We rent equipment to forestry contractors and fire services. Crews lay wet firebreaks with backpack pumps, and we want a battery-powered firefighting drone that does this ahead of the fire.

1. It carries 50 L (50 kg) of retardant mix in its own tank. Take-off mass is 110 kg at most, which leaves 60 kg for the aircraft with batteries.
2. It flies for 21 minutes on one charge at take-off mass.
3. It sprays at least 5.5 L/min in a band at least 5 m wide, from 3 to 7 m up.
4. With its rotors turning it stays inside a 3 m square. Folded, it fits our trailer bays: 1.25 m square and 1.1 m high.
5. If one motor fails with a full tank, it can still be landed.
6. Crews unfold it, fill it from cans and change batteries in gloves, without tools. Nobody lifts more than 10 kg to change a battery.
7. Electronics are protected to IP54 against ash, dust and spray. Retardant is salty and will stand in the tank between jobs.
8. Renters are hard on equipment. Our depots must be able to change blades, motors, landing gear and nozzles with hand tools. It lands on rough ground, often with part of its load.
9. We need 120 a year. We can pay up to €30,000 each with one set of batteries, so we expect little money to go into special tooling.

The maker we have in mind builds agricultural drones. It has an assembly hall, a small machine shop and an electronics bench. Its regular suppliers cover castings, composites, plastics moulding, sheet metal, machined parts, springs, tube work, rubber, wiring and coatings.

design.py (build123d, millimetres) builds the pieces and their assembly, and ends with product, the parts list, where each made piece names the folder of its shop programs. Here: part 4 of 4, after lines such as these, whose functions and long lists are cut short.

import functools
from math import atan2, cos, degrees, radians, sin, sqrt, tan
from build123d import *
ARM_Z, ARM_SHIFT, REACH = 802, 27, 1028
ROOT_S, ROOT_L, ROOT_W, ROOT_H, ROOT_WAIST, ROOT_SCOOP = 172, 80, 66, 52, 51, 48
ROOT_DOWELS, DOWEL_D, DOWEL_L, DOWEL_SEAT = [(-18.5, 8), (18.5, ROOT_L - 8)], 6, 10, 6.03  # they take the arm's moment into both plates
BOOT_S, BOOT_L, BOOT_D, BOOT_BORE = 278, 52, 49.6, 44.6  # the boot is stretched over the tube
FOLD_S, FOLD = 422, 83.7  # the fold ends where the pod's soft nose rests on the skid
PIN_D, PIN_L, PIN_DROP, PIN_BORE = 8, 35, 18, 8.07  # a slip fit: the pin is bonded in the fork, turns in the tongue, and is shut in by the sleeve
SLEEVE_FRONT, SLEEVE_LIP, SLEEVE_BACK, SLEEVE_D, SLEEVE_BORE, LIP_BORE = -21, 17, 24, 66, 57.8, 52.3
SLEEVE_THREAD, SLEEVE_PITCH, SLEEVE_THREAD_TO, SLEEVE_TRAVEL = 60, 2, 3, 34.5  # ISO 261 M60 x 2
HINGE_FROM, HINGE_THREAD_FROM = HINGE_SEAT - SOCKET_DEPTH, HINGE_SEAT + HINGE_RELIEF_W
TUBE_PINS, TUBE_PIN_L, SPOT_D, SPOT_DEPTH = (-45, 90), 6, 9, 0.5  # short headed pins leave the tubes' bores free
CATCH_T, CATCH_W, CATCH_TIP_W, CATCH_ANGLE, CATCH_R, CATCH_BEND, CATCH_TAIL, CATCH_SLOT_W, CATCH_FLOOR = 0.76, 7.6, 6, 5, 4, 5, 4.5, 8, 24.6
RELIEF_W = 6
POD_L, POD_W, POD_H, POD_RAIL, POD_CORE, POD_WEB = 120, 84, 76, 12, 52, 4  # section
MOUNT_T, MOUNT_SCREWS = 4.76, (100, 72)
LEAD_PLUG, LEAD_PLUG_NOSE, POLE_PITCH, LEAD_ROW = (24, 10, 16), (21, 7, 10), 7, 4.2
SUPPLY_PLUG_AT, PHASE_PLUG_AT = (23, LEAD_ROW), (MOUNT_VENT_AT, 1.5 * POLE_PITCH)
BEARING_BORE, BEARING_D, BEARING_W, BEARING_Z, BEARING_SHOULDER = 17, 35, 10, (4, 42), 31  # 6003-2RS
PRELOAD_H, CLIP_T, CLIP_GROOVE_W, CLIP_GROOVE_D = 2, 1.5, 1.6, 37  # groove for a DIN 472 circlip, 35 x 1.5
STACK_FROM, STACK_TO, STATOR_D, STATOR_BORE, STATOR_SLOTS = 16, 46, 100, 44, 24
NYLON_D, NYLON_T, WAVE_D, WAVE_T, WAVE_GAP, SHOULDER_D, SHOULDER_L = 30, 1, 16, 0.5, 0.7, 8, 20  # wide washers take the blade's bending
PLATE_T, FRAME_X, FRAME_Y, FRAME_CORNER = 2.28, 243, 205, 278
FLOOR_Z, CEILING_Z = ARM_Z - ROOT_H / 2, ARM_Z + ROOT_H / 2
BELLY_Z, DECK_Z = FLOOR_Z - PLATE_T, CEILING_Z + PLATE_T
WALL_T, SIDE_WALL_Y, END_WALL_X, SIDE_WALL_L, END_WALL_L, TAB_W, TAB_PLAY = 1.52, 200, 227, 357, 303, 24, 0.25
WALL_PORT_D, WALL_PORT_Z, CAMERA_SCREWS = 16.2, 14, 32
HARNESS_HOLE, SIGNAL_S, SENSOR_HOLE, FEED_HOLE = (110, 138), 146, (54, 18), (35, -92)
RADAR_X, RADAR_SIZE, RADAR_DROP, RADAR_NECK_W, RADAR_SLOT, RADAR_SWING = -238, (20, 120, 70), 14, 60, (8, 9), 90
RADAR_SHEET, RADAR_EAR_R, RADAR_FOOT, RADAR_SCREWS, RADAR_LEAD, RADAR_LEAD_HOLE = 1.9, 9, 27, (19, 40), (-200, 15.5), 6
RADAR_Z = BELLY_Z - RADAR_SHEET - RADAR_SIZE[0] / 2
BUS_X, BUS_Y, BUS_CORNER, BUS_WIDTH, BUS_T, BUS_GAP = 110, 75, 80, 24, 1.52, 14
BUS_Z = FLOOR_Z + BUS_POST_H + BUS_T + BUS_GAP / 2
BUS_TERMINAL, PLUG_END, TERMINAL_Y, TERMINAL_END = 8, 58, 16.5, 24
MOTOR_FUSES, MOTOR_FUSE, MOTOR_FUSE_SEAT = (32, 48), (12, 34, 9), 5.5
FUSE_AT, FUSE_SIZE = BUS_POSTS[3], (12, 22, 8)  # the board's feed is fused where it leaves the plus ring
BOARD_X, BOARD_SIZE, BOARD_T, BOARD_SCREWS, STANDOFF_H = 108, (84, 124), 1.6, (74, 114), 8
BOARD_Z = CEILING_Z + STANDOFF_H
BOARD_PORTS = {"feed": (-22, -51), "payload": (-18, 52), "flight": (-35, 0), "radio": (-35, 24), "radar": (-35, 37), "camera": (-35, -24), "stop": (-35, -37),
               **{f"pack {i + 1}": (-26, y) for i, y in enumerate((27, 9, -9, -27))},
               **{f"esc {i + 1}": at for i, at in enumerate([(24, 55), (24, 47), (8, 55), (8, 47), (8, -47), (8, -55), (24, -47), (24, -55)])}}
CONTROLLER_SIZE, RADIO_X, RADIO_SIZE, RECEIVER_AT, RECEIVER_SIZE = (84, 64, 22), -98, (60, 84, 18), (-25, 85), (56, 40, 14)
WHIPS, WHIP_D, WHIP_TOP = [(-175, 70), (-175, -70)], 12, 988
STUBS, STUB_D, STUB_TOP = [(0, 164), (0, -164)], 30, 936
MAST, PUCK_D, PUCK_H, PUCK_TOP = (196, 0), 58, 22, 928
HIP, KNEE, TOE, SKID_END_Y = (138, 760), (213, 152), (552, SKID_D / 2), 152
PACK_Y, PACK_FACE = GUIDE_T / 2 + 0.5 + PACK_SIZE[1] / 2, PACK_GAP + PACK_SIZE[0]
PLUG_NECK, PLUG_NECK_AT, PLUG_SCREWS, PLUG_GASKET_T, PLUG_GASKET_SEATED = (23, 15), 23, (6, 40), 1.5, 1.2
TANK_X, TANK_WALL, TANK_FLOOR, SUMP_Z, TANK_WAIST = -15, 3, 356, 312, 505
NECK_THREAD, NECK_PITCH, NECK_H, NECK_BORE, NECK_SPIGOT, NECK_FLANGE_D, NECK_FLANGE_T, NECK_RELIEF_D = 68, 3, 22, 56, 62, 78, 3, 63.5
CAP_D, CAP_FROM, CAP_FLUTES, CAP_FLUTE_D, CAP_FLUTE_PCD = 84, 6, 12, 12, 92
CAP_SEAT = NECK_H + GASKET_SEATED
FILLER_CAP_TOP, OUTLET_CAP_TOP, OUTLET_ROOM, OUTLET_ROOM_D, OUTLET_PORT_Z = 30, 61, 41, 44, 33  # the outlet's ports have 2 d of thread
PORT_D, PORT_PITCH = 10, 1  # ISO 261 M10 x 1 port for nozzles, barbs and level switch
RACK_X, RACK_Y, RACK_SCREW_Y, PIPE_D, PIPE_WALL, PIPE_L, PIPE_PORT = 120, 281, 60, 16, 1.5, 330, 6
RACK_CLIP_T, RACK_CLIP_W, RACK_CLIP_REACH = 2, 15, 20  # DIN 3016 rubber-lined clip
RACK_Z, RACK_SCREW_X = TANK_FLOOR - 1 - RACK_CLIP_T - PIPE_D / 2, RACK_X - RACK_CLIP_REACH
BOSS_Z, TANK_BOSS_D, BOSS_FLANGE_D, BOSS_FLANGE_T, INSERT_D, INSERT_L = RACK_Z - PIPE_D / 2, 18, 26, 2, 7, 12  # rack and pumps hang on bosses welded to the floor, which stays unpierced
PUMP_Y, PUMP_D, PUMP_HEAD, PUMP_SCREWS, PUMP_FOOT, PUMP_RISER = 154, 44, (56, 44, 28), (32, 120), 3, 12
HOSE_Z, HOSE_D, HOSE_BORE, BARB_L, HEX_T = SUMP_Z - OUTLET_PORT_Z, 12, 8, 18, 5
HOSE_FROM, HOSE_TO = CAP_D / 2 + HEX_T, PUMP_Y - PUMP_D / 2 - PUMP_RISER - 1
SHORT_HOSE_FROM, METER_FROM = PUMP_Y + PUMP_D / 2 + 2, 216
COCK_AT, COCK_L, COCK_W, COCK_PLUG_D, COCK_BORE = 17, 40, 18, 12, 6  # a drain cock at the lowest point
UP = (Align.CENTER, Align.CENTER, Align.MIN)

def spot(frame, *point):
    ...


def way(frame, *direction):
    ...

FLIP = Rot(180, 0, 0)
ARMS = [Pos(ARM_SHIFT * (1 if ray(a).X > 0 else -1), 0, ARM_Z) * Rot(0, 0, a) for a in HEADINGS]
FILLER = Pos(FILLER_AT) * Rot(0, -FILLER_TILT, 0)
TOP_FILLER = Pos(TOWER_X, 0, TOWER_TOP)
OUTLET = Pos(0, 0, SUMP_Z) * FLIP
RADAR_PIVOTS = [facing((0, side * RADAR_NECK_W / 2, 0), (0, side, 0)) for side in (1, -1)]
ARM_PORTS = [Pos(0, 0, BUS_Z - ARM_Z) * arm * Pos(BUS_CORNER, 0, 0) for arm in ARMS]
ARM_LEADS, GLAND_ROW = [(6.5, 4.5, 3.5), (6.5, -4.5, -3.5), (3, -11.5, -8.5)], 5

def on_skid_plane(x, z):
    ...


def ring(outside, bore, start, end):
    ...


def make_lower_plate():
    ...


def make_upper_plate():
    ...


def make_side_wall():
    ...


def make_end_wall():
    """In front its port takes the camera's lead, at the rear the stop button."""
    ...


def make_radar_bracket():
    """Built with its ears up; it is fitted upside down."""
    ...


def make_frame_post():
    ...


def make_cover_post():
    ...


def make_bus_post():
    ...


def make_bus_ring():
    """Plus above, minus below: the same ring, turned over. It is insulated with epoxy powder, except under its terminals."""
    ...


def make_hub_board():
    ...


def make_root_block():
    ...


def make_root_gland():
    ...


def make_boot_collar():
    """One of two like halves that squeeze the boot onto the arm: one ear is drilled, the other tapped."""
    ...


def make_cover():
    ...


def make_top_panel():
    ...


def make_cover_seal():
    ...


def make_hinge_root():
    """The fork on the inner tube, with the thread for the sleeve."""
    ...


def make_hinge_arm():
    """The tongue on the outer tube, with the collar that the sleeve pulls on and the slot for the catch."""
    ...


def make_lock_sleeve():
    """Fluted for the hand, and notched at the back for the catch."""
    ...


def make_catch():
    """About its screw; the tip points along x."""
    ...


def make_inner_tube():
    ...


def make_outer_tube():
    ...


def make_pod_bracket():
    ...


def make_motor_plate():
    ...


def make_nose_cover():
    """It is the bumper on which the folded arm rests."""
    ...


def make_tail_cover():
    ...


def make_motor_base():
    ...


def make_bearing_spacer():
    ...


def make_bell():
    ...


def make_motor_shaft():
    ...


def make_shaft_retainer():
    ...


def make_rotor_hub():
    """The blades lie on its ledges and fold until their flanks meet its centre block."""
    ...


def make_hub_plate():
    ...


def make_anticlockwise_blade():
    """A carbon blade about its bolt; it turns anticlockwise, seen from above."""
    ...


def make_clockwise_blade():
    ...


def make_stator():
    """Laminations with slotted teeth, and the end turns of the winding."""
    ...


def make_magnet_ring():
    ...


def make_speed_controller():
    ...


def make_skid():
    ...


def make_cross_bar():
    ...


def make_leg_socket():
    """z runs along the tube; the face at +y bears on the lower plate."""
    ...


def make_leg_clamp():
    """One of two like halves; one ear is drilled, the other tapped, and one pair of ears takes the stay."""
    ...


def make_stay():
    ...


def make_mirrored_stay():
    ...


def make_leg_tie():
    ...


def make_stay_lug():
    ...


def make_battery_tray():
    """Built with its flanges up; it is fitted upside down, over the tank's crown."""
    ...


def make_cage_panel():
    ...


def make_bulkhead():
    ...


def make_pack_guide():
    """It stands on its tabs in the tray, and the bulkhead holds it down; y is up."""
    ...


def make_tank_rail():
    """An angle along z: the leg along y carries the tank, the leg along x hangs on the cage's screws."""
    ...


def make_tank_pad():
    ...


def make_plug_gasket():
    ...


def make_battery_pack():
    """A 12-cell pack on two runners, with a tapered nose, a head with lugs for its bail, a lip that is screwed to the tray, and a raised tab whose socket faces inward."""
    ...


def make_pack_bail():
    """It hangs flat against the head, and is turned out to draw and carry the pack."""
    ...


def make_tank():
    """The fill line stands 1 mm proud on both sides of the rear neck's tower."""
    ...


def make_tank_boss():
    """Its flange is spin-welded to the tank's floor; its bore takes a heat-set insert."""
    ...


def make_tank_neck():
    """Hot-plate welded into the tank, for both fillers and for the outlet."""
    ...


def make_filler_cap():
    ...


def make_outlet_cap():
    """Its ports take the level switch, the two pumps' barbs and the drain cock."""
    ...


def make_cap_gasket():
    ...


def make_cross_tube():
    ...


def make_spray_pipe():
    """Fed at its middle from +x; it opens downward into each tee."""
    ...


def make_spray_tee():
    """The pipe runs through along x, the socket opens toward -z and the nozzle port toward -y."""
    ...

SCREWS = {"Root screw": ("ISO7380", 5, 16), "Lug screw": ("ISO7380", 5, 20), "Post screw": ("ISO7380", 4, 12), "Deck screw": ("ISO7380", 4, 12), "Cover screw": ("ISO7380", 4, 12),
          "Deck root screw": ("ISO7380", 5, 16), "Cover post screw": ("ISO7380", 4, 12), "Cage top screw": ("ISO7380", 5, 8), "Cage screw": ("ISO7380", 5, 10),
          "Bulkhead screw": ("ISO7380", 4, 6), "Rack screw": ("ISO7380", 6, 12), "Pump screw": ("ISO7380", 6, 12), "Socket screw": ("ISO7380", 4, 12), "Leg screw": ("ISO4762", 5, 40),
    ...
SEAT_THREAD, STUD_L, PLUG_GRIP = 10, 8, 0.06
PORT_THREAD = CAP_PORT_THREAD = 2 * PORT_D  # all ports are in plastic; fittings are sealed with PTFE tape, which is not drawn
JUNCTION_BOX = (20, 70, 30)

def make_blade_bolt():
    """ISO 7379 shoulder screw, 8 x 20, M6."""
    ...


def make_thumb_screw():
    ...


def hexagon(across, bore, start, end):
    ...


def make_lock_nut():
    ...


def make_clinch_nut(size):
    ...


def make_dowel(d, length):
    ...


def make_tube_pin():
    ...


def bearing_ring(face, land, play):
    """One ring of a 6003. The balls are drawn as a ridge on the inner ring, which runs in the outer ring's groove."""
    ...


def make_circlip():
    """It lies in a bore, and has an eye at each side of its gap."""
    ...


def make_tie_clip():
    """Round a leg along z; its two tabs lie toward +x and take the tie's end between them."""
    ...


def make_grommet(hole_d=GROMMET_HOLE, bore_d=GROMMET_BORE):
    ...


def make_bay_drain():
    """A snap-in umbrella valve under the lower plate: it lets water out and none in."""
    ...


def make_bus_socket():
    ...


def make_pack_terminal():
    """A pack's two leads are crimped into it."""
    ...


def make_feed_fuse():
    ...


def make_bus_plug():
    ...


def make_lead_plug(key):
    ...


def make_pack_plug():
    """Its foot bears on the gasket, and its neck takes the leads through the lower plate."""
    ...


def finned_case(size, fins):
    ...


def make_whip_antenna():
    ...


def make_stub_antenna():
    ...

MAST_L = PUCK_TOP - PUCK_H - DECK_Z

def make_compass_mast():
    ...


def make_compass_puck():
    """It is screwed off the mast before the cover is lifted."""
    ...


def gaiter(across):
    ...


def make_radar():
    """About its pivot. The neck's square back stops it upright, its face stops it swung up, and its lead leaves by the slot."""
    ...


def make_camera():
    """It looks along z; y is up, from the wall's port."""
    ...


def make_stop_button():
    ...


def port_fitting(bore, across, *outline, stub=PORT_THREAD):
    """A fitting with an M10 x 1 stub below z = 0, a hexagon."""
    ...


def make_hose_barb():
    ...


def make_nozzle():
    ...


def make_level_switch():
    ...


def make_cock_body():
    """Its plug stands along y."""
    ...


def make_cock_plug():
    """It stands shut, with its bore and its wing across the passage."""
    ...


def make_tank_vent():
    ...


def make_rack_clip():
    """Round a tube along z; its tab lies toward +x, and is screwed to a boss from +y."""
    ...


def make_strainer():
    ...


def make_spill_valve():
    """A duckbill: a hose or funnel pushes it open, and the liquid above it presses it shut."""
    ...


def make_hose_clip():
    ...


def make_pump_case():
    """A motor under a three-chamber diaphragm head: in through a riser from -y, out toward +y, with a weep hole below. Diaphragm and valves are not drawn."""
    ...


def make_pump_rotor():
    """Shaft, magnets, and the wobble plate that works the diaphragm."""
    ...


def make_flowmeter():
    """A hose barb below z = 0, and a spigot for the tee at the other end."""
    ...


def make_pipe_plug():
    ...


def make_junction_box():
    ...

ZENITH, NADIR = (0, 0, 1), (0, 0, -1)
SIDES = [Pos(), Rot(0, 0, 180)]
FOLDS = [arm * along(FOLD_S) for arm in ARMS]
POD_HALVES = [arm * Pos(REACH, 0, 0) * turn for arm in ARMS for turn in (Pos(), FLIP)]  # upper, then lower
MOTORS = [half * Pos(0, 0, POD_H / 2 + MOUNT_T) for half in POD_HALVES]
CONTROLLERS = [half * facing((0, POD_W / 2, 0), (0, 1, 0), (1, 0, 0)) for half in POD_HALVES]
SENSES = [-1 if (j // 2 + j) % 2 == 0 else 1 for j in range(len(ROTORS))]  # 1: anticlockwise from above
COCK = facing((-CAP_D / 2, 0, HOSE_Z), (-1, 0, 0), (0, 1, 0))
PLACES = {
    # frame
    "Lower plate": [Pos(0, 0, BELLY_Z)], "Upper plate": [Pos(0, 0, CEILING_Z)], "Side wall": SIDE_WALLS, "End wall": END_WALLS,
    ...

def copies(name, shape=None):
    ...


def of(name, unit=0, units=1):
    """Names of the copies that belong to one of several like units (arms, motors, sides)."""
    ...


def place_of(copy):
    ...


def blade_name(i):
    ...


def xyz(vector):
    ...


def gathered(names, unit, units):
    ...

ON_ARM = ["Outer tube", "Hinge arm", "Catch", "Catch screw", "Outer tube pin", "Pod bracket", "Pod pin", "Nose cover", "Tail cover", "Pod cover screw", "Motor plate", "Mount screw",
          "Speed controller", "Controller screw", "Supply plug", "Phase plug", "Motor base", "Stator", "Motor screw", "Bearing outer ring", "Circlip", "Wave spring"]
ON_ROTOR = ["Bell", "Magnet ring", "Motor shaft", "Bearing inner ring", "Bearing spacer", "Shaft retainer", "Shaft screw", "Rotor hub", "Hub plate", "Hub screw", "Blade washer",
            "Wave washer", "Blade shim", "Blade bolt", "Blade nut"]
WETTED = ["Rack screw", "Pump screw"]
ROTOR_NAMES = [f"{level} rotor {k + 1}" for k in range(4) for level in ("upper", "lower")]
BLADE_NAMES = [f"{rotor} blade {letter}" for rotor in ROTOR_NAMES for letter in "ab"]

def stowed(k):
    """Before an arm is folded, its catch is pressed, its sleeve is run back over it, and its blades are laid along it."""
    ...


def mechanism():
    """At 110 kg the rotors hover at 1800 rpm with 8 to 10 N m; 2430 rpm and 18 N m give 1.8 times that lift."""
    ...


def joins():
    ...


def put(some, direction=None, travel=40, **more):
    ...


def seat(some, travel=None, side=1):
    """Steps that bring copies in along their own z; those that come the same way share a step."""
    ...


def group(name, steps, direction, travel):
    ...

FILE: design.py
def motor_steps(j):
    """The lower bearing is pressed in by its outer ring; all else in the bearing stack is a slip fit."""
    mine, up = (lambda name: of(name, j, 8)), way(MOTORS[j], 0, 0, 1)
    bearings = list(zip(mine("Bearing outer ring"), mine("Bearing inner ring")))
    bell = put(mine("Bell")) + put(mine("Magnet ring"), -up, 40) + put(mine("Motor shaft"), up, 70)
    motor = [*put(mine("Motor base")), *put(mine("Stator"), up, 45), *put(list(bearings[0]), -up, 20), *put(mine("Circlip"), -up, 10), *put(mine("Bearing spacer"), up, 45),
             *put(mine("Wave spring"), up, 15), *put(list(bearings[1]), up, 15), *group(f"bell {j + 1}", bell, up, 60),
             *seat(mine("Shaft retainer")), *seat(mine("Shaft screw")), *put(mine("Motor plate"), -up, 10), *seat(mine("Motor screw"))]
    controller = [*put(mine("Speed controller")), *seat(mine("Supply plug")), *seat(mine("Phase plug"))]
    return [*group(f"motor {j + 1}", motor, up, 30), *seat(mine("Mount screw")), *group(f"controller {j + 1}", controller, way(CONTROLLERS[j], 0, 0, 1), 25),
            *seat(mine("Controller screw"))]


def arm_steps(k):
    mine, out = (lambda name: of(name, k, 4)), way(ARMS[k], 1, 0, 0)
    arm = [*put(mine("Outer tube")), *put(mine("Tail cover"), out, 85), *put(mine("Pod bracket"), out, 75), *seat(mine("Pod pin")),
           *put(mine("Nose cover"), out, 20), *seat(mine("Pod cover screw")), *motor_steps(2 * k), *motor_steps(2 * k + 1)]
    return [*group(f"arm {k + 1}", arm, out, 45), *seat(mine("Outer tube pin"))]


def root_steps(k):
    mine, out = (lambda name: of(name, k, 4)), way(ARMS[k], 1, 0, 0)
    stub = [*put(mine("Inner tube")), *put(mine("Hinge root"), out, 45), *seat(mine("Inner tube pin")), *put(mine("Hinge arm"), out, 25),
            *put(mine("Hinge pin"), way(FOLDS[k], 1, 0, 0), 50), *put(mine("Lock sleeve"), out, 130), *seat(mine("Catch")), *seat(mine("Catch screw")),
            *put(mine("Boot"), -out, 165), *[step for half in mine("Boot collar") for step in put(half, way(place_of(half), 0, 1, 0), 30)], *seat(mine("Collar screw"))]
    return [*group(f"arm root {k + 1}", stub, out, 150), *seat(mine("Root bolt")), *seat(mine("Root nut")), *put(mine("Root gland"), -out, 10)]


def rotor_steps(j):
    mine, up = (lambda name: of(name, j, 8)), way(MOTORS[j], 0, 0, 1)
    rotor = [*put(mine("Rotor hub")), *put(mine("Blade washer"), up, 20), *put([blade_name(2 * j), blade_name(2 * j + 1)], up, 60), *put(mine("Wave washer"), up, 10),
             *put(mine("Blade shim"), up, 10), *put(mine("Hub plate"), up, 10), *put(mine("Blade bolt"), up, 35), *seat(mine("Blade nut"))]
    return group(f"rotor {j + 1}", rotor, up, 20) + seat(mine("Hub screw"))


def tank_steps():
    """The outlet's neck is welded with its cap screwed home, so that the barbs face the pumps."""
    outlet = [*put("Outlet cap-1"), *put("Cap gasket-2", ZENITH, 30), *put("Tank neck-2", ZENITH, 25), *seat("Level switch", 100), *seat("Hose barb", 24),
              *put(["Cock body-1", "Cock plug-1"], way(COCK, 0, 0, 1), 24)]
    steps = [*put("Tank-1"), *seat(["Tank neck-1", "Tank neck-3"]), *seat("Tank vent"), *seat("Tank boss"), *seat("Boss insert", 14), *seat("Strainer", 90), *seat("Spill valve", 65),
             *group("outlet", outlet, NADIR, 60)]
    for i, side in enumerate(SIDES):
        clips = [step for clip, end in zip(of("Rack clip", i, 2), (1, -1)) for step in put(clip, way(side, 0, end, 0), RACK_Y)]
        steps += group(f"cross tube {i + 1}", put(of("Cross tube", i, 2)) + clips, NADIR, 30)
    steps += [*put("Junction box-1", NADIR, 40), *seat("Rack screw")]
    for i, side in enumerate(SIDES):
        mine, out = (lambda name: of(name, i, 2)), way(side, 0, 1, 0)
        pump = [*put(mine("Pump case") + mine("Pump rotor")), *put(mine("Hose"), -out, 22), *put(mine("Hose clip"), -out, 85), *put(mine("Short hose"), out, 22),
                *put(mine("Short hose clip"), out, 40), *put(mine("Flowmeter"), out, 22)]
        bar = [*put(mine("Spray pipe")), *[step for tee in mine("Spray tee") for step in put(tee, way(side, 1, 0, 0), 310)], *seat(mine("Pipe plug"), 15),
               *seat(mine("Nozzle"), 24), *seat(mine("Drain plug"), 24)]
        steps += [*group(f"pump {i + 1}", pump, out, 240), *seat(mine("Pump screw")), *group(f"spray bar {i + 1}", bar, out, 40)]
    return steps


def cage_steps():
    """Tank, rails and tray are lifted to the lower plate together, and the panels close the cage from the sides."""
    bulkhead = put("Bulkhead-1") + seat(of("Bulkhead nut", 1, 2))
    tray = [*put("Battery tray-1"), *seat("Tray nut"), *seat(of("Bulkhead nut", 0, 2)), *seat("Tank pad"), *put("Pack guide-1", ZENITH, 20), *group("bulkhead", bulkhead, ZENITH, 20),
            *seat(of("Bulkhead screw", 0, 2))]
    sides = lambda name, nut: [step for i, side in enumerate(SIDES)
                               for step in group(f"{name.lower()} {i + 1}", put(of(name, i, 2)) + seat(of(nut, i, 2)), way(side, 0, 1, 0), 40)]
    tank = [*tank_steps(), *sides("Tank rail", "Rail nut"), *group("tray", tray, ZENITH, 70)]
    return [*group("tank", tank, NADIR, 100), *seat(of("Bulkhead screw", 1, 2)), *sides("Cage panel", "Cage nut"), *seat("Cage top screw"), *seat("Cage screw")]


def gear_steps():
    steps = put(of("Leg tie"), (0, 1, 0), 440)
    for i, side in enumerate(SIDES):
        out = way(side, 0, 1, 0)
        bars = [] if i else put(of("Cross bar"), -out, 45)
        steps += group(f"skid {i + 1}", put(of("Skid", i, 2)) + put(of("Leg socket", i, 2), -out, 45) + bars, out, 200 if i else 480)
    steps += seat("Leg screw")
    for k, name in enumerate(("Stay-1", "Mirrored stay-1", "Stay-2", "Mirrored stay-2")):
        steps += [*put(name, way(ARMS[k], 1, 0, 0), 60), *seat(of("Stay bolt", k, 4)), *seat(of("Stay nut", k, 4))]
        steps += [step for half in of("Leg clamp", k, 4) for step in put(half, way(place_of(half), 0, 1, 0), 15)]
    steps += [step for clip in of("Tie clip") for step in put(clip, way(place_of(clip), -1, 0, 0), 50)]
    return [*steps, *seat("Clamp screw"), *seat("Socket screw"), *seat("Tie bolt"), *seat("Tie nut")]


def order():
    dowels, posts, post_screws = of("Root dowel"), of("Frame post"), of("Post screw")
    frame = [*put("Lower plate-1"), *put(of("Root block"), ZENITH), *put(dowels[0::2], NADIR, 12), *seat("Root screw"), *put(of("Stay lug"), NADIR), *seat("Lug screw"),
             *seat(posts[4:]), *seat(post_screws[4:]), *seat("Bus post"), *seat("Bus foot screw"), *seat("Harness grommet"), *seat("Bay drain", side=-1),
             *put(of("Plug gasket"), NADIR), *put(of("Pack plug"), NADIR), *seat("Plug screw"), *seat("Radar grommet"),
             *group("radar bracket", put("Radar bracket-1") + seat("Radar nut"), NADIR, 20), *seat("Radar screw")]
    side_posts = seat(posts[:4]) + [step for i, side in enumerate(SIDES) for step in put(post_screws[2 * i:2 * i + 2], path=[[0, 0, -20], xyz(way(side, 0, 120, 0))])]
    bus = [*put("Bus ring-2"), *put(of("Bus socket") + of("Pack terminal"), ZENITH), *seat(of("Terminal screw", 1, 2))]
    plus_ring = [*put("Bus ring-1"), *seat("Feed fuse"), *seat("Fuse nut")]
    plugs = [step for plug in of("Bus plug") for step in put(plug, path=[xyz(way(place_of(plug), 18, 0, 0)), [0, 0, 40]])] + seat("Motor fuse")
    walls = [*put(of("Side wall"), ZENITH, 60), *group("rear wall", put("End wall-1") + seat("Stop button", 24) + seat("Button nut", 22), ZENITH, 60),
             *group("front wall", put("End wall-2") + seat("Camera") + seat("Camera screw"), ZENITH, 60)]
    deck = [*put("Upper plate-1"), *seat("Board standoff", side=-1), *seat("Deck grommet"), *seat("Cover post"), *seat("Cover post screw"), *seat("Hub board"),
            *seat("Board screw"), *seat("Flight controller"), *seat("Data radio"), *seat("Positioning receiver"), *seat("Whip antenna"), *seat("Stub antenna"), *seat("Compass mast"),
            *seat("Antenna nut"), *seat("Whip gaiter", 160), *seat("Stub gaiter", 110)]
    caps = [step for n, neck in enumerate((FILLER, TOP_FILLER), 1)
            for step in group(f"filler cap {n}", put(f"Filler cap-{n}") + put(f"Cap gasket-{2 * n - 1}", -way(neck, 0, 0, 1), 30), way(neck, 0, 0, 1), 25)]
    packs = [step for i, side in enumerate(SIDES) for step in put(gathered(("Battery pack", "Pack bail"), i, 2), way(side, 1, 0, 0), 260)]
    return [*frame, *cage_steps(), *side_posts, *gear_steps(), *[step for k in range(4) for step in root_steps(k)],
            *group("bus", bus, ZENITH, 50), *seat("Bus post screw"), *group("plus ring", plus_ring, ZENITH, 40), *seat(of("Terminal screw", 0, 2)),
            *[step for k in range(4) for step in arm_steps(k)], *plugs, *walls, *group("deck", deck, ZENITH, 30), *put(dowels[1::2], ZENITH, 12), *seat("Deck root screw"),
            *seat("Deck screw"), *seat("Cover seal"), *put("Cover-1", ZENITH, 200), *seat("Top panel"), *seat("Cover screw"), *seat("Compass puck"), *caps, *packs,
            *seat("Thumb screw"), *put("Radar-1", (-1, 0, 0)), *seat("Radar thumb screw"), *[step for j in range(8) for step in rotor_steps(j)]]


# ================================================================ Cables
# Rails: 44.4 V bus from four 12S 33 Ah packs in parallel, each with its own 300 A fuse, protection, thermistor and output switch: 350 A in hover, 1035 A for seconds.
#   The hub board takes 44.4 V, 4 A from the bus through a 10 A fuse on the plus ring, and returns it to a terminal screw of the minus ring.
#   Four converters, each behind its own fuse and surge diode, make
#   12 V, 1 A each: one for the radio, one for radar, camera and the spray sensors' 5 V, and two that each feed a 5 V, 2 A converter.
#   Either 5 V rail alone carries the 1.4 A of flight controller, receiver and compass.
# Packs: a 25 mm2 pair each, from its 350 A plug to a terminal of its own on the bus (88 A in hover, 259 A for seconds), and a five-core stop and data lead to the hub board.
# Motors 1 to 8: each has a 150 A fuse in its arm's bus plug, a 10 mm2 pair and a signal lead to the supply plug of its controller on the pod's side (44 A in hover,
#   129 A for seconds), and three 10 mm2 phase leads that end in the phase plug (75 A rated, 129 A for seconds). They have no brakes or encoders.
#   An arm's six leads lie in waves in the outer tube, which give 58 mm of slack for the 38 mm that the fold draws.
#   They share a braided sleeve, and an elastic cord in it draws the slack back as the arm is raised; neither is drawn
# Pumps, flowmeters, level switch: one harness from the board's fused pump branch to the junction box, and a lead from there to each; each pump has its own driver.
# Stop: the packs latch on by their own buttons, and switch off when both stop lines are tied to ground: by the button's two open contacts, for the crew on the ground,
#   or by the radio's two switch outputs, on the pilot's command while the rotors turn. A broken or shorted line alone is reported and switches nothing off.
# The harness is tied to a leg, the small leads end in latching plugs, and the harness grommet is filled with silicone after wiring; none of these is drawn
RUN_Z, LOOP_Z, PORT_Z = 822, 859, BOARD_Z + BOARD_T
BUNDLE_RISE, WAVE_L, WAVE_H = 3.5, 36, 14
# The middle of an arm's bundle: place along the arm, and height
LEAD_WAY = [(FOLD_S - 60, BUNDLE_RISE), (FOLD_S - 12, BUNDLE_RISE), (FOLD_S + 12, BUNDLE_RISE), (FOLD_S + 80, BUNDLE_RISE),
            *[(FOLD_S + 105 + WAVE_L * i, WAVE_H * (-1) ** i) for i in range(13)], (REACH - 40, 0)]
RETURN_LUG = ARM_PORTS[3] * FLIP * Pos(-BUS_TERMINAL, BUS_TERMINAL + 4.5, BUS_GAP / 2 + BUS_T + 1.5)  # the board's return has a ring lug under the screw's head, which is not drawn
RED, BLACK = "red rubber", "black rubber"


def lead(d, finish, corners, body=lambda point: "frame"):
    """A cable along straight runs, bent at each corner to a little over three diameters."""
    corners = [Vector(corner) for corner in corners]
    runs = [(b - a).normalized() for a, b in zip(corners, corners[1:])]
    points = [(corners[0], runs[0])]
    for corner, before, after in zip(corners[1:], runs, runs[1:]):
        back = 3.15 * d * tan(radians(before.get_angle(after)) / 2)
        points += [(corner - before * back, before), (corner + after * back, after)] if back > 0.01 else [(corner, before)]
    points.append((corners[-1], runs[-1]))
    return {"d": d, "finish": finish, "through": [[body(point), xyz(point), xyz(run)] for point, run in points]}


def to_port(at, port, shift=0):
    """Up through the deck at a place, over, and down into a socket of the hub board."""
    x, y = BOARD_X + BOARD_PORTS[port][0] + shift, BOARD_PORTS[port][1]
    return [(*at, LOOP_Z), (x, y, LOOP_Z), (x, y, PORT_Z)]


def motor_leads(j):
    arm, side, name = ARMS[j // 2], -1 if j % 2 else 1, f"arm {j // 2 + 1}"
    body = lambda point: name if (point - arm.position).dot(way(arm, 1, 0, 0)) > FOLD_S else "frame"
    row, plug_back, leads = BUS_Z - ARM_Z + side * GLAND_ROW, POD_W / 2 - LEAD_PLUG[2], []
    for (d, in_gland, in_bundle), finish, pole in zip(ARM_LEADS, (RED, BLACK, BLACK), (-POLE_PITCH / 2, POLE_PITCH / 2, POLE_PITCH / 2 + 5.5)):
        start = spot(arm, BUS_CORNER + PLUG_END if d > 3 else SIGNAL_S, side * in_gland, row)
        riser = [] if d > 3 else to_port((start.X, start.Y), f"esc {j + 1}")[::-1]
        end = REACH + SUPPLY_PLUG_AT[0] + pole
        bundle = [spot(arm, s, side * in_bundle, z + side * LEAD_ROW) for s, z in (*LEAD_WAY, (end, 0))]
        leads.append(lead(d, finish, [*riser, start, spot(arm, ROOT_S + ROOT_L, side * in_gland, row), *bundle, spot(arm, end, side * plug_back, side * LEAD_ROW)], body))
    winding, (x, middle) = POD_H / 2 + MOUNT_T + STACK_FROM - 6, PHASE_PLUG_AT
    for pole in (POLE_PITCH, 0, -POLE_PITCH):
        corners = ((plug_back, middle + pole), (pole - 2, middle + pole), (pole - 2, winding))
        leads.append(lead(6.5, BLACK, [spot(POD_HALVES[j], x, y, z) for y, z in corners], lambda point: name))
    return leads


def pack_leads(i):
    side, y = SIDES[i // 2], 1 if i % 2 == 0 else -1
    neck, top, at = PACK_FACE - PLUG_NECK_AT, FLOOR_Z + PLATE_T, lambda along_x, across, z: spot(side, along_x, y * across, z)
    power = [lead(9.5, finish, [at(neck + off, PACK_Y - 1.5, top), at(neck + off, PACK_Y - 1.5, BUS_Z), at(neck + off, TERMINAL_Y - off, BUS_Z),
                                at(BUS_X + TERMINAL_END, TERMINAL_Y - off, BUS_Z)]) for finish, off in ((RED, -5.5), (BLACK, 5.5))]
    turn = at(neck - 20, SENSOR_HOLE[1] + 2, RUN_Z)
    hole = (SENSOR_HOLE[0] + (2 if turn.X > 0 else -2), turn.Y)
    return [*power, lead(3, BLACK, [at(neck, PACK_Y + 5, top), at(neck, PACK_Y + 5, RUN_Z), turn, (*hole, RUN_Z), *to_port(hole, f"pack {(1, 4, 3, 2)[i]}")])]


def avionics_leads():
    wall, port_z, low = END_WALL_X, FLOOR_Z + WALL_PORT_Z, DECK_Z + 5
    radar, camera, stop = (SENSOR_HOLE[0], RADAR_LEAD[1]), (SENSOR_HOLE[0], -RADAR_LEAD[1]), (FEED_HOLE[0], FEED_HOLE[1] + 3)
    top, radio_top, radio_face = DECK_Z + CONTROLLER_SIZE[2], DECK_Z + RADIO_SIZE[2], RADIO_X - RADIO_SIZE[0] / 2
    receiver_near, receiver_far, flight = RECEIVER_AT[1] - RECEIVER_SIZE[1] / 2, RECEIVER_AT[1] + RECEIVER_SIZE[1] / 2, BOARD_X + BOARD_PORTS["flight"][0]
    fused = Vector(FEED_HOLE[0] - 2.5, FUSE_AT[1] - FUSE_SIZE[1] / 2, BUS_Z + BUS_GAP / 2 + BUS_T + 2)
    feeds = [lead(3, finish, [start, (FEED_HOLE[0] + off, FEED_HOLE[1] - 1.5, start.Z), *to_port((FEED_HOLE[0] + off, FEED_HOLE[1] - 1.5), "feed", off)])
             for finish, off, start in ((RED, -2.5, fused), (BLACK, 2.5, RETURN_LUG.position))]
    swung = lead(3, BLACK, [(RADAR_X, 0, RADAR_Z - RADAR_SLOT[1]), (RADAR_X, 0, RADAR_Z + 1), (RADAR_X + 18, 0, RADAR_Z + 1), (RADAR_LEAD[0], -RADAR_LEAD[1], RADAR_Z - 4),
                            (*RADAR_LEAD, RADAR_Z - 4), (*RADAR_LEAD, RUN_Z), (*radar, RUN_Z), *to_port(radar, "radar")], lambda point: "radar" if point.X < RADAR_X + 1 else "frame")
    thin = [[(-wall, 0, port_z), (12 - wall, 0, port_z), (12 - wall, 0, RUN_Z), (-180, camera[1], RUN_Z), (*camera, RUN_Z), *to_port(camera, "camera")],
            [(wall - 20, 0, port_z), (170, 0, port_z), (60, stop[1], port_z), (*stop, port_z), *to_port(stop, "stop")],
            [(RADIO_X + 20, 24, radio_top), *to_port((RADIO_X + 20, 24), "radio")],
            [(-15, receiver_near, low), (-15, CONTROLLER_SIZE[1] / 2, low)],
            [(MAST[0] - WHIP_D / 2, 0, low), (165, 0, low), (165, 72, low), (20, 72, low), (20, CONTROLLER_SIZE[1] / 2, low)],
            [(-8, STUBS[0][1] - 12.7, low), (-8, receiver_far, low)],
            [(0, STUBS[1][1] + STUB_D / 2, low), (0, -120, low), (-48, -120, low), (-48, receiver_near, low)],
            *[[(x + WHIP_D / 2, y, low), (x + 25, y, low), (x + 25, y / 3, low), (radio_face, y / 3, low)] for x, y in WHIPS]]
    return [*feeds, swung, *[lead(3, BLACK, run) for run in thin], lead(4, BLACK, [(28, 0, top), (28, 0, top + 14), (flight, 0, top + 14), (flight, 0, PORT_Z)])]


def payload_leads():
    box_end, box_floor = JUNCTION_BOX[1] / 2, BOSS_Z - RACK_CLIP_T - JUNCTION_BOX[2]
    z, meter, x = box_floor + 5, METER_FROM + 13, RACK_X + 18
    hip = on_skid_plane(HARNESS_HOLE[0], HIP[1] - 6)
    beside_leg = [(RACK_SCREW_X + 4, box_end, z), (RACK_SCREW_X + 4, 100, z), (x, 260, z), on_skid_plane(x + 4, 440), on_skid_plane(HARNESS_HOLE[0] + 8, 580),
                  on_skid_plane(HARNESS_HOLE[0], 680), hip, (*HARNESS_HOLE, hip.Z)]
    pumps = [lead(4, BLACK, [(RACK_SCREW_X - 5, side * box_end, z), (RACK_SCREW_X - 5, side * PUMP_Y, z), (PUMP_D / 2, side * PUMP_Y, z)]) for side in (1, -1)]
    above = z + 3.5  # a flowmeter's lead runs on top of its pump's, and is tied to it
    meters = [lead(3, BLACK, [(0, side * meter, RACK_Z - 13), *[(along_x, side * y, above) for along_x, y in
                                                                ((0, meter), (PUMP_D, PUMP_Y), (RACK_SCREW_X - 5, PUMP_Y), (RACK_SCREW_X - 5, box_end))]]) for side in (1, -1)]
    level_z = SUMP_Z - OUTLET_CAP_TOP - HEX_T / 2
    return [lead(6, BLACK, beside_leg + to_port(HARNESS_HOLE, "payload")), *pumps, *meters, lead(3, BLACK, [(9.8, 0, level_z), (RACK_SCREW_X, 0, level_z), (RACK_SCREW_X, 0, box_floor)])]


def cables():
    return [*[cable for j in range(8) for cable in motor_leads(j)], *[cable for i in range(4) for cable in pack_leads(i)], *avionics_leads(), *payload_leads()]


# ================================================================ Pieces

def thread(male, d, pitch, start, end):
    return {"male": male, "d": d, "pitch": pitch, "from": xyz(start), "to": xyz(end)}


def made(name, material, finish, **more):
    return {name: {"folder": name.lower().replace(" ", "_"), "material": material, "finish": finish} | more}


def bought(name, sold_as, finish, grams=None, **more):
    return {name: {"bought": sold_as, "finish": finish} | ({"grams": grams} if grams else {}) | more}


def pieces():
    alloy, strong, sheet = "aluminium 6061-T6", "aluminium 7075-T6", "aluminium 5052-H32"
    black, grey, silver, orange = "black anodised", "#85878a anodised", "#a9abae anodised", "#ff8420 plastic"
    carbon, dark, plastic = "#202124 plastic", "#686a6d plastic", "black plastic"
    port, cap_port = ([thread(True, PORT_D, PORT_PITCH, (0, 0, 0), (0, 0, -stub))] for stub in (PORT_THREAD, CAP_PORT_THREAD))
    stud = [thread(True, 6, 1, (0, 0, 0), (0, 0, -STUD_L))]
    cap = [thread(False, NECK_THREAD, NECK_PITCH, (0, 0, CAP_FROM), (0, 0, CAP_SEAT - RELIEF_W))]
    terminals = [thread(False, 6, 1, (-BUS_TERMINAL, side * BUS_TERMINAL, side * BUS_GAP / 2), (-BUS_TERMINAL, side * BUS_TERMINAL, side * (BUS_GAP / 2 - SEAT_THREAD))) for side in (1, -1)]
    pump = "diaphragm pump with brushless motor and driver, 1.2 mL a turn, 44 V 50 W, 3.25 L/min at 3 bar"
    pack = "semi-solid lithium battery pack 12S 44.4 V 33 Ah, 10 C for seconds, with bail, 300 A fuse, protection, thermistor and output switch"
    cock = "drain cock M10 x 1 with wing handle"
    motor = "frameless outrunner motor kit 100 x 30, 65 rpm/V, 44 V 5000 W"
    listed = [
        *[made(name, alloy, black) for name in ("Lower plate", "Upper plate", "Side wall", "End wall", "Frame post", "Cover post", "Boot collar", "Leg socket", "Leg clamp",
                                                "Stay", "Mirrored stay", "Leg tie", "Tank rail", "Cross tube")],
        *[made(name, sheet, black) for name in ("Stay lug", "Battery tray", "Cage panel", "Bulkhead", "Radar bracket")],
        made("Root block", strong, black), made("Hinge arm", strong, black), made("Cross bar", strong, black), made("Skid", strong, black),
        made("Hinge root", strong, black, threads=[thread(True, SLEEVE_THREAD, SLEEVE_PITCH, (0, 0, HINGE_THREAD_FROM), (0, 0, 0))]),
        made("Lock sleeve", alloy, black, threads=[thread(False, SLEEVE_THREAD, SLEEVE_PITCH, (0, 0, SLEEVE_FRONT), (0, 0, SLEEVE_THREAD_TO))]),
        made("Catch", "stainless spring steel 301", "stainless steel", flexible=True), made("Root gland", "rubber EPDM", BLACK), made("Plug gasket", "rubber EPDM", BLACK),
        made("Spray pipe", "PVC", plastic), made("Spray tee", "PVC", plastic),
        made("Pack guide", "acetal (POM)", plastic), made("Tank pad", "foam", "black foam"), made("Tank boss", "HDPE", "white plastic"), made("Bearing spacer", alloy, "aluminium"),
        made("Pod bracket", alloy, grey), made("Motor plate", alloy, grey), made("Nose cover", "TPU", "#85878a plastic"), made("Tail cover", "ASA", "#85878a plastic"),
        made("Motor base", alloy, grey), made("Bell", alloy, silver), made("Motor shaft", "stainless steel 303", "stainless steel"), made("Shaft retainer", "stainless steel 304", "stainless steel"),
        made("Rotor hub", strong, grey), made("Hub plate", strong, grey),
        made("Cover", "ASA", orange), made("Top panel", "ABS", "#38393c plastic"), made("Cover seal", "foam", "black foam"),
        made("Bus ring", "copper", "black paint"), made("Bus post", "acetal (POM)", plastic), made("Hub board", "FR4", "green"),
        made("Tank", "HDPE", "#f6f7fa plastic"), made("Cap gasket", "rubber EPDM", BLACK),
        made("Tank neck", "HDPE", "white plastic", threads=[thread(True, NECK_THREAD, NECK_PITCH, (0, 0, NECK_FLANGE_T + RELIEF_W), (0, 0, NECK_H))]),
        made("Filler cap", "PP", orange, threads=cap), made("Outlet cap", "PP", plastic, threads=cap),
        *[bought(name, f"{standard} M{d}x{length}", "stainless steel" if name in ON_ARM + ON_ROTOR + WETTED else "black steel", material="stainless steel")
          for name, (standard, d, length) in SCREWS.items()],
        *[bought(f"{name} nut", "ISO7040 M5", "black steel") for name in ("Root", "Stay", "Tie")],
        *[bought(f"{name} nut", f"CLINCH M{size}", "zinc steel") for name, size in (("Tray", 5), ("Cage", 5), ("Rail", 5), ("Bulkhead", 4), ("Radar", 4))],
        bought("Root dowel", f"ISO2338 {DOWEL_D}x{DOWEL_L}", "stainless steel"), bought("Boss insert", f"INSERT M6x{INSERT_L}", "brass"), bought("Blade nut", "ISO4035 M6", "stainless steel"),
        bought("Board standoff", f"STANDOFF M3x{STANDOFF_H}", "zinc steel"), bought("Antenna nut", "ISO4035 M6", "stainless steel"),
        bought("Hinge pin", f"hardened dowel pin ISO 8734, {PIN_D} x {PIN_L}", "stainless steel", 14, material="stainless steel 420"),
        *[bought(name, f"headed pin ISO 2341, 5 x {TUBE_PIN_L}", "black steel", 1.5, material="stainless steel") for name in ("Inner tube pin", "Outer tube pin", "Pod pin")],
        bought("Circlip", "circlip for bores DIN 472, 35 x 1.5", "stainless steel", 3.5, material="stainless spring steel", flexible=True),
        bought("Wave spring", "bearing preload wave spring for a 35 mm bore, 3 mm free, 90 N at 2 mm", "stainless steel", 1.2, material="stainless spring steel"),
        bought("Tie clip", "loop clip DIN 3016, 22 x 20", "black steel", 15, material="stainless steel", flexible=True),
        bought("Blade washer", "nylon thrust washer 30 x 8.4 x 1", "white plastic", 0.7, material="PA6"), bought("Wave washer", "DIN137 M8", "stainless steel"),
        bought("Blade shim", "nylon shim washer 30 x 16.5 x 0.5", "white plastic", 0.3, material="PA6"),
        bought("Bearing outer ring", "BEARING 6003", "steel"), bought("Bearing inner ring", "BEARING 6003", "steel"),
        bought("Blade bolt", "shoulder screw ISO 7379 8 x 20, M6", "stainless steel", 15, material="stainless steel", threads=[thread(True, 6, 1, (0, 0, -SHOULDER_L), (0, 0, -SHOULDER_L - 11))]),
        *[bought(name, "knurled thumb screw DIN 464, M5 x 10", "black steel", 14, material="steel", threads=[thread(True, 5, 0.8, (0, 0, 0), (0, 0, -10))])
          for name in ("Thumb screw", "Radar thumb screw")],
        bought("Inner tube", "carbon fibre tube 45 x 41, cut and drilled, 222 long", carbon, 93, material="carbon fibre"),
        bought("Outer tube", "carbon fibre tube 45 x 41, cut and drilled, 548 long", carbon, 230, material="carbon fibre"),
        bought("Boot", "rubber sleeve 45 x 52", BLACK, 20, material="rubber EPDM"),
        *[bought(name, "rubber grommet for a 16 mm hole", BLACK, 1, material="rubber EPDM") for name in ("Deck grommet", "Harness grommet")],
        bought("Bay drain", "snap-in umbrella drain valve for an 8 mm hole", BLACK, 0.5, material="silicone"),
        bought("Whip gaiter", "closed-cell foam sleeve 8 x 12 x 36", "black foam", 0.4, material="foam"),
        bought("Stub gaiter", "closed-cell foam sleeve 26 x 30 x 36", "black foam", 1, material="foam"),
        bought("Stator", motor, "copper", 785), bought("Magnet ring", motor, "steel", 305),
        bought("Speed controller", "potted motor controller 12S 44 V 150 A", grey, 270),
        bought("Supply plug", "sealed keyed plug, two poles of 150 A and signal pins", "yellow plastic", 12), bought("Phase plug", "sealed keyed plug, three poles of 150 A", "yellow plastic", 14),
        bought("Clockwise blade", "folding carbon propeller blade 47 inch, clockwise", dark, 165, material="carbon fibre"),
        bought("Anticlockwise blade", "folding carbon propeller blade 47 inch, anticlockwise", dark, 165, material="carbon fibre"),
        bought("Battery pack", pack, "#2b2c2f plastic", 6060), bought("Pack bail", pack, "black anodised", 40),
        bought("Pack plug", "blind-mate battery plug 350 A with signal pins", "#7a2a26 plastic", 95,
               threads=[thread(False, 4, 0.7, (-x, 0, -PLUG_GASKET_SEATED), (-x, 0, -PLUG_GASKET_SEATED - SEAT_THREAD)) for x in PLUG_SCREWS]),
        bought("Feed fuse", "stud-mounted fuse 58 V 10 A with lead", "red plastic", 8, threads=[thread(True, 4, 0.7, (0, 0, 0), (0, 0, -6))]),
        bought("Fuse nut", "ISO4032 M4", "stainless steel"),
        bought("Bus plug", "keyed latching four-pole power plug 200 A a pole, with two fuse holders", "yellow plastic", 50), bought("Motor fuse", "clip-in fuse 58 V 150 A", "red plastic", 6),
        bought("Bus socket", "keyed four-pole busbar socket 200 A a pole", "yellow plastic", 45, threads=terminals),
        bought("Pack terminal", "insulated two-pole busbar terminal 400 A for 25 mm2", plastic, 40, threads=terminals),
        bought("Flight controller", "flight controller with three inertial sensors, 5 V 5 W", silver, 150), bought("Data radio", "control and video radio 12 V 8 W", black, 120),
        bought("Positioning receiver", "dual-antenna satellite receiver 5 V 1 W", black, 45), bought("Whip antenna", "2.4 GHz whip antenna", plastic, 15, threads=stud),
        bought("Stub antenna", "helical satellite antenna", plastic, 40, threads=stud),
        bought("Compass mast", "hollow antenna mast with screw connector", plastic, 15, threads=[*stud, thread(True, 6, 1, (0, 0, MAST_L), (0, 0, MAST_L + STUD_L))]),
        bought("Compass puck", "satellite and compass puck 5 V 1 W", "#4a4e58 plastic", 40, threads=[thread(False, 6, 1, (0, 0, 0), (0, 0, SEAT_THREAD))]),
        bought("Radar", "millimetre-wave obstacle radar 12 V 3 W", "#38393c plastic", 200, threads=[thread(False, 5, 0.8, pivot.position, spot(pivot, 0, 0, -SEAT_THREAD)) for pivot in RADAR_PIVOTS]),
        bought("Radar grommet", f"rubber grommet for a {RADAR_LEAD_HOLE} mm hole", BLACK, 0.2, material="rubber EPDM"),
        bought("Camera", "2 megapixel camera 12 V 2 W", plastic, 35,
               threads=[thread(False, 3, 0.5, (side * CAMERA_SCREWS / 2, 0, 0), (side * CAMERA_SCREWS / 2, 0, SEAT_THREAD)) for side in (1, -1)]),
        bought("Stop button", "latching stop button 16 mm, two open contacts", "red plastic", 18, threads=[thread(True, 16, 1, (0, 0, 0), (0, 0, -10))]),
        bought("Button nut", "panel nut M16 x 1", "nickel", 3, material="brass", threads=[thread(False, 16, 1, (0, 0, 0), (0, 0, 3))]),
        bought("Pump case", pump, plastic, 300), bought("Pump rotor", pump, "stainless steel", 90), bought("Flowmeter", "turbine flowmeter 5 V with hose barb and 16 mm spigot", plastic, 40),
        bought("Junction box", "potted junction box with sealed sockets", plastic, 50), bought("Level switch", "liquid level switch M10 x 1, 5 V", "white plastic", 15, threads=cap_port),
        bought("Nozzle", "flat-fan nozzle with check valve, M10 x 1 long stub, 1.6 L/min at 3 bar", plastic, 12, threads=port), bought("Drain plug", "blanking plug M10 x 1 long stub", plastic, 3, threads=port),
        bought("Cock body", cock, plastic, 9, material="PP", threads=cap_port), bought("Cock plug", cock, "red plastic", 3, material="PP"),
        bought("Spill valve", "duckbill anti-spill insert for a 56 mm filler neck", BLACK, 14, material="rubber EPDM"),
        bought("Tank vent", "weld-in float vent valve 16 mm", "white plastic", 6, material="HDPE"),
        bought("Rack clip", "rubber-lined P-clip DIN 3016, 16 x 15", "black steel", 11, material="stainless steel"),
        bought("Hose barb", "hose barb 8 mm, M10 x 1 long stub", "stainless steel", 18, material="stainless steel", threads=cap_port),
        *[bought(name, f"polyurethane hose 12 x 8, {length:g} long", BLACK, grams, material="TPU", tube=HOSE_D)
          for name, length, grams in (("Hose", HOSE_TO - HOSE_FROM, 7), ("Short hose", METER_FROM - SHORT_HOSE_FROM, 3))],
        bought("Hose clip", "spring band hose clip 12 mm, opened by hand", "stainless steel", 2, material="stainless steel"),
        bought("Short hose clip", "ear clip 12 mm", "stainless steel", 2, material="stainless steel"),
        bought("Strainer", "filler strainer basket 56 mm", "white plastic", 18, material="PP"), bought("Pipe plug", "socket end plug for 13 mm bore", plastic, 3, material="PVC")]
    return {name: entry for piece in listed for name, entry in piece.items()}


def show():
    running = {name: 1800 * sense for name, sense in zip(ROTOR_NAMES, SENSES)}
    ready = {name: value + running.get(name, 0) for k in range(4) for name, value in stowed(k).items()}
    return [{"move": running | {"pump 1": 3600, "pump 2": 3600}, "seconds": 2.7, "steady": True},
            {"move": {f"catch {k + 1}": CATCH_ANGLE for k in range(4)}, "seconds": 0.3},
            {"move": {name: value for name, value in ready.items() if name not in BLADE_NAMES}, "seconds": 1},
            {"move": {name: value for name, value in ready.items() if name in BLADE_NAMES}, "seconds": 1},
            {"move": {f"fold {k + 1}": FOLD for k in range(4)}, "seconds": 1.5}]


if __name__ == "__main__":
    assembly = Compound(children=[
        *copies("Lower plate", make_lower_plate()),  # Lower plate
        *copies("Upper plate", make_upper_plate()),  # Upper plate
        *copies("Side wall", make_side_wall()),  # Side wall
        *copies("End wall", make_end_wall()),  # End wall
        *copies("Frame post", make_frame_post()),  # Frame post
        *copies("Post screw"),  # Post screw
        *copies("Deck screw"),  # Deck screw
        *copies("Root block", make_root_block()),  # Root block
        *copies("Root dowel", make_dowel(DOWEL_D, DOWEL_L)),  # Root dowel
        *copies("Root gland", make_root_gland()),  # Root gland
        *copies("Deck root screw"),  # Deck root screw
        *copies("Root screw"),  # Root screw
        *copies("Lug screw"),  # Lug screw
        *copies("Cover post", make_cover_post()),  # Cover post
        *copies("Cover post screw"),  # Cover post screw
        *copies("Cover screw"),  # Cover screw
        *copies("Cover", make_cover()),  # Cover
        *copies("Top panel", make_top_panel()),  # Top panel
        *copies("Cover seal", make_cover_seal()),  # Cover seal
        *copies("Deck grommet", make_grommet()),  # Deck grommet
        *copies("Harness grommet", make_grommet()),  # Harness grommet
        *copies("Bay drain", make_bay_drain()),  # Bay drain
        *copies("Bus ring", make_bus_ring()),  # Bus ring
        *copies("Bus socket", make_bus_socket()),  # Bus socket

        *copies("Bus plug", make_bus_plug()),  # Bus plug
        *copies("Motor fuse", Box(*MOTOR_FUSE, align=UP)),  # Motor fuse
        *copies("Pack terminal", make_pack_terminal()),  # Pack terminal
        *copies("Terminal screw"),  # Terminal screw
        *copies("Feed fuse", make_feed_fuse()),  # Feed fuse
        *copies("Fuse nut", hexagon(7, 4, 0, 3.2)),  # Fuse nut
        *copies("Bus post", make_bus_post()),  # Bus post
        *copies("Bus post screw"),  # Bus post screw
        *copies("Bus foot screw"),  # Bus foot screw
        *copies("Hub board", make_hub_board()),  # Hub board
        *copies("Board standoff", ring(4.2, 3, 0, STANDOFF_H)),  # Board standoff
        *copies("Board screw"),  # Board screw
        *copies("Flight controller", finned_case(CONTROLLER_SIZE, 7)),  # Flight controller
        *copies("Data radio", finned_case(RADIO_SIZE, 7)),  # Data radio
        *copies("Positioning receiver", finned_case(RECEIVER_SIZE, 3)),  # Positioning receiver
        *copies("Whip antenna", make_whip_antenna()),  # Whip antenna
        *copies("Stub antenna", make_stub_antenna()),  # Stub antenna
        *copies("Antenna nut", hexagon(10, 6, 0, 3)),  # Antenna nut
        *copies("Whip gaiter", gaiter(WHIP_D)),  # Whip gaiter
        *copies("Stub gaiter", gaiter(STUB_D)),  # Stub gaiter
        *copies("Compass mast", make_compass_mast()),  # Compass mast
        *copies("Compass puck", make_compass_puck()),  # Compass puck
        *copies("Radar", make_radar()),  # Radar
        *copies("Radar bracket", make_radar_bracket()),  # Radar bracket
        *copies("Radar nut", make_clinch_nut(4)),  # Radar nut
        *copies("Radar screw"),  # Radar screw
        *copies("Radar thumb screw", make_thumb_screw()),  # Radar thumb screw
        *copies("Radar grommet", make_grommet(RADAR_LEAD_HOLE, 3)),  # Radar grommet
        *copies("Camera", make_camera()),  # Camera
        *copies("Camera screw"),  # Camera screw
        *copies("Stop button", make_stop_button()),  # Stop button
        *copies("Button nut", hexagon(19, 16, 0, 3)),  # Button nut
        *copies("Inner tube", make_inner_tube()),  # Inner tube
        *copies("Outer tube", make_outer_tube()),  # Outer tube
        *copies("Root bolt"),  # Root bolt
        *copies("Root nut", make_lock_nut()),  # Root nut
        *copies("Boot", ring(BOOT_D, BOOT_BORE, 0, BOOT_L)),  # Boot
        *copies("Boot collar", make_boot_collar()),  # Boot collar
        *copies("Collar screw"),  # Collar screw
        *copies("Hinge root", make_hinge_root()),  # Hinge root
        *copies("Hinge arm", make_hinge_arm()),  # Hinge arm
        *copies("Lock sleeve", make_lock_sleeve()),  # Lock sleeve
        *copies("Hinge pin", make_dowel(PIN_D, PIN_L)),  # Hinge pin
        *copies("Catch", make_catch()),  # Catch
        *copies("Catch screw"),  # Catch screw
        *copies("Inner tube pin", make_tube_pin()),  # Inner tube pin
        *copies("Outer tube pin", make_tube_pin()),  # Outer tube pin
        *copies("Pod bracket", make_pod_bracket()),  # Pod bracket
        *copies("Pod pin", make_tube_pin()),  # Pod pin
        *copies("Nose cover", make_nose_cover()),  # Nose cover
        *copies("Tail cover", make_tail_cover()),  # Tail cover
        *copies("Pod cover screw"),  # Pod cover screw
        *copies("Motor plate", make_motor_plate()),  # Motor plate
        *copies("Mount screw"),  # Mount screw
        *copies("Speed controller", make_speed_controller()),  # Speed controller
        *copies("Controller screw"),  # Controller screw
        *copies("Supply plug", make_lead_plug(1)),  # Supply plug
        *copies("Phase plug", make_lead_plug(-1)),  # Phase plug
        *copies("Motor base", make_motor_base()),  # Motor base
        *copies("Stator", make_stator()),  # Stator
        *copies("Motor screw"),  # Motor screw
        *copies("Bearing outer ring", bearing_ring(BEARING_D, 23.2, 0.2)),  # Bearing outer ring
        *copies("Bearing inner ring", bearing_ring(BEARING_BORE, 22.8, 0)),  # Bearing inner ring
        *copies("Bearing spacer", make_bearing_spacer()),  # Bearing spacer
        *copies("Wave spring", ring(BEARING_D - 0.5, 28, 0, PRELOAD_H)),  # Wave spring
        *copies("Circlip", make_circlip()),  # Circlip
        *copies("Bell", make_bell()),  # Bell
        *copies("Magnet ring", make_magnet_ring()),  # Magnet ring
        *copies("Motor shaft", make_motor_shaft()),  # Motor shaft
        *copies("Shaft retainer", make_shaft_retainer()),  # Shaft retainer
        *copies("Shaft screw"),  # Shaft screw
        *copies("Rotor hub", make_rotor_hub()),  # Rotor hub
        *copies("Hub plate", make_hub_plate()),  # Hub plate
        *copies("Hub screw"),  # Hub screw
        *copies("Blade washer", ring(NYLON_D, 8.4, 0, NYLON_T)),  # Blade washer
        *copies("Wave washer", ring(WAVE_D, 8.4, 0, WAVE_T)),  # Wave washer
        *copies("Blade shim", ring(NYLON_D, WAVE_D + 0.5, 0, WAVE_T)),  # Blade shim
        *copies("Blade bolt", make_blade_bolt()),  # Blade bolt
        *copies("Blade nut", hexagon(10, 6, 0, 3)),  # Blade nut
        *copies("Clockwise blade", make_clockwise_blade()),  # Clockwise blade
        *copies("Anticlockwise blade", make_anticlockwise_blade()),  # Anticlockwise blade
        *copies("Skid", make_skid()),  # Skid
        *copies("Leg socket", make_leg_socket()),  # Leg socket
        *copies("Socket screw"),  # Socket screw
        *copies("Leg screw"),  # Leg screw
        *copies("Cross bar", make_cross_bar()),  # Cross bar
        *copies("Leg clamp", make_leg_clamp()),  # Leg clamp
        *copies("Clamp screw"),  # Clamp screw
        *copies("Stay", make_stay()),  # Stay
        *copies("Mirrored stay", make_mirrored_stay()),  # Mirrored stay
        *copies("Stay lug", make_stay_lug()),  # Stay lug
        *copies("Stay bolt"),  # Stay bolt
        *copies("Stay nut", make_lock_nut()),  # Stay nut
        *copies("Leg tie", make_leg_tie()),  # Leg tie
        *copies("Tie clip", make_tie_clip()),  # Tie clip
        *copies("Tie bolt"),  # Tie bolt
        *copies("Tie nut", make_lock_nut()),  # Tie nut
        *copies("Cage panel", make_cage_panel()),  # Cage panel
        *copies("Battery tray", make_battery_tray()),  # Battery tray
        *copies("Cage nut", make_clinch_nut(5)),  # Cage nut
        *copies("Cage top screw"),  # Cage top screw
        *copies("Tray nut", make_clinch_nut(5)),  # Tray nut
        *copies("Cage screw"),  # Cage screw
        *copies("Bulkhead", make_bulkhead()),  # Bulkhead
        *copies("Bulkhead nut", make_clinch_nut(4)),  # Bulkhead nut
        *copies("Bulkhead screw"),  # Bulkhead screw
        *copies("Pack guide", make_pack_guide()),  # Pack guide
        *copies("Tank rail", make_tank_rail()),  # Tank rail
        *copies("Rail nut", make_clinch_nut(5)),  # Rail nut
        *copies("Tank pad", make_tank_pad()),  # Tank pad
        *copies("Battery pack", make_battery_pack()),  # Battery pack
        *copies("Pack bail", make_pack_bail()),  # Pack bail
        *copies("Pack plug", make_pack_plug()),  # Pack plug
        *copies("Plug gasket", make_plug_gasket()),  # Plug gasket
        *copies("Plug screw"),  # Plug screw
        *copies("Thumb screw", make_thumb_screw()),  # Thumb screw
        *copies("Tank", make_tank()),  # Tank
        *copies("Tank neck", make_tank_neck()),  # Tank neck
        *copies("Filler cap", make_filler_cap()),  # Filler cap
        *copies("Outlet cap", make_outlet_cap()),  # Outlet cap
        *copies("Cap gasket", make_cap_gasket()),  # Cap gasket
        *copies("Strainer", make_strainer()),  # Strainer
        *copies("Spill valve", make_spill_valve()),  # Spill valve
        *copies("Tank vent", make_tank_vent()),  # Tank vent
        *copies("Level switch", make_level_switch()),  # Level switch
        *copies("Cock body", make_cock_body()),  # Cock body
        *copies("Cock plug", make_cock_plug()),  # Cock plug
        *copies("Tank boss", make_tank_boss()),  # Tank boss
        *copies("Boss insert", ring(INSERT_D, 6, -INSERT_L, 0)),  # Boss insert
        *copies("Hose barb", make_hose_barb()),  # Hose barb
        *copies("Hose", ring(HOSE_D, HOSE_BORE, HOSE_FROM, HOSE_TO)),  # Hose
        *copies("Hose clip", make_hose_clip()),  # Hose clip
        *copies("Short hose", ring(HOSE_D, HOSE_BORE, SHORT_HOSE_FROM, METER_FROM)),  # Short hose
        *copies("Short hose clip", make_hose_clip()),  # Short hose clip
        *copies("Pump case", make_pump_case()),  # Pump case
        *copies("Pump rotor", make_pump_rotor()),  # Pump rotor
        *copies("Pump screw"),  # Pump screw
        *copies("Flowmeter", make_flowmeter()),  # Flowmeter
        *copies("Cross tube", make_cross_tube()),  # Cross tube
        *copies("Junction box", make_junction_box()),  # Junction box
        *copies("Rack clip", make_rack_clip()),  # Rack clip
        *copies("Rack screw"),  # Rack screw
        *copies("Spray pipe", make_spray_pipe()),  # Spray pipe
        *copies("Spray tee", make_spray_tee()),  # Spray tee
        *copies("Pipe plug", make_pipe_plug()),  # Pipe plug
        *copies("Nozzle", make_nozzle()),  # Nozzle
        *copies("Drain plug", port_fitting(0, 14)),  # Drain plug
    ])

    product = {
        "name": "Coaxial quadcopter firefighting drone",
        "yearly": 120,
        "pieces": pieces(),
        **mechanism(),
        "joins": joins(),
        "tools": [{"on": "Tank-1", "at": [TANK_X, 0, TANK_WAIST], "payload_kg": 50}],
        "balances": True,
        "cables": cables(),
        "order": order(),
        "show": show(),
        "carries": [{"on": ["Tank-1"], "newtons": 490}],
        "spec": {"grams": 60000, "volts": 44.4, "watts": 15500, "ip": 54, "run_hours": 0.35,
                 "flows": [{"of": "water", "bar": 0.05, "in": xyz(spot(OUTLET, 15, 0, 5)), "out": [0, HOSE_TO - BARB_L - 3, HOSE_Z], "bore": 5},
                           {"of": "water", "bar": 3, "in": [0, (SHORT_HOSE_FROM + METER_FROM) / 2, RACK_Z], "out": xyz(spot(PLACES["Nozzle"][0], 0, 0, 8)), "bore": 4},
                           {"of": "water", "bar": 0.05, "in": xyz(spot(OUTLET, 15, 0, 5)), "out": xyz(spot(COCK, 0, 0, COCK_L - 3)), "open": {"drain cock": 90},
                            "shut": {"drain cock": 0}, "bore": 5}]},
    }
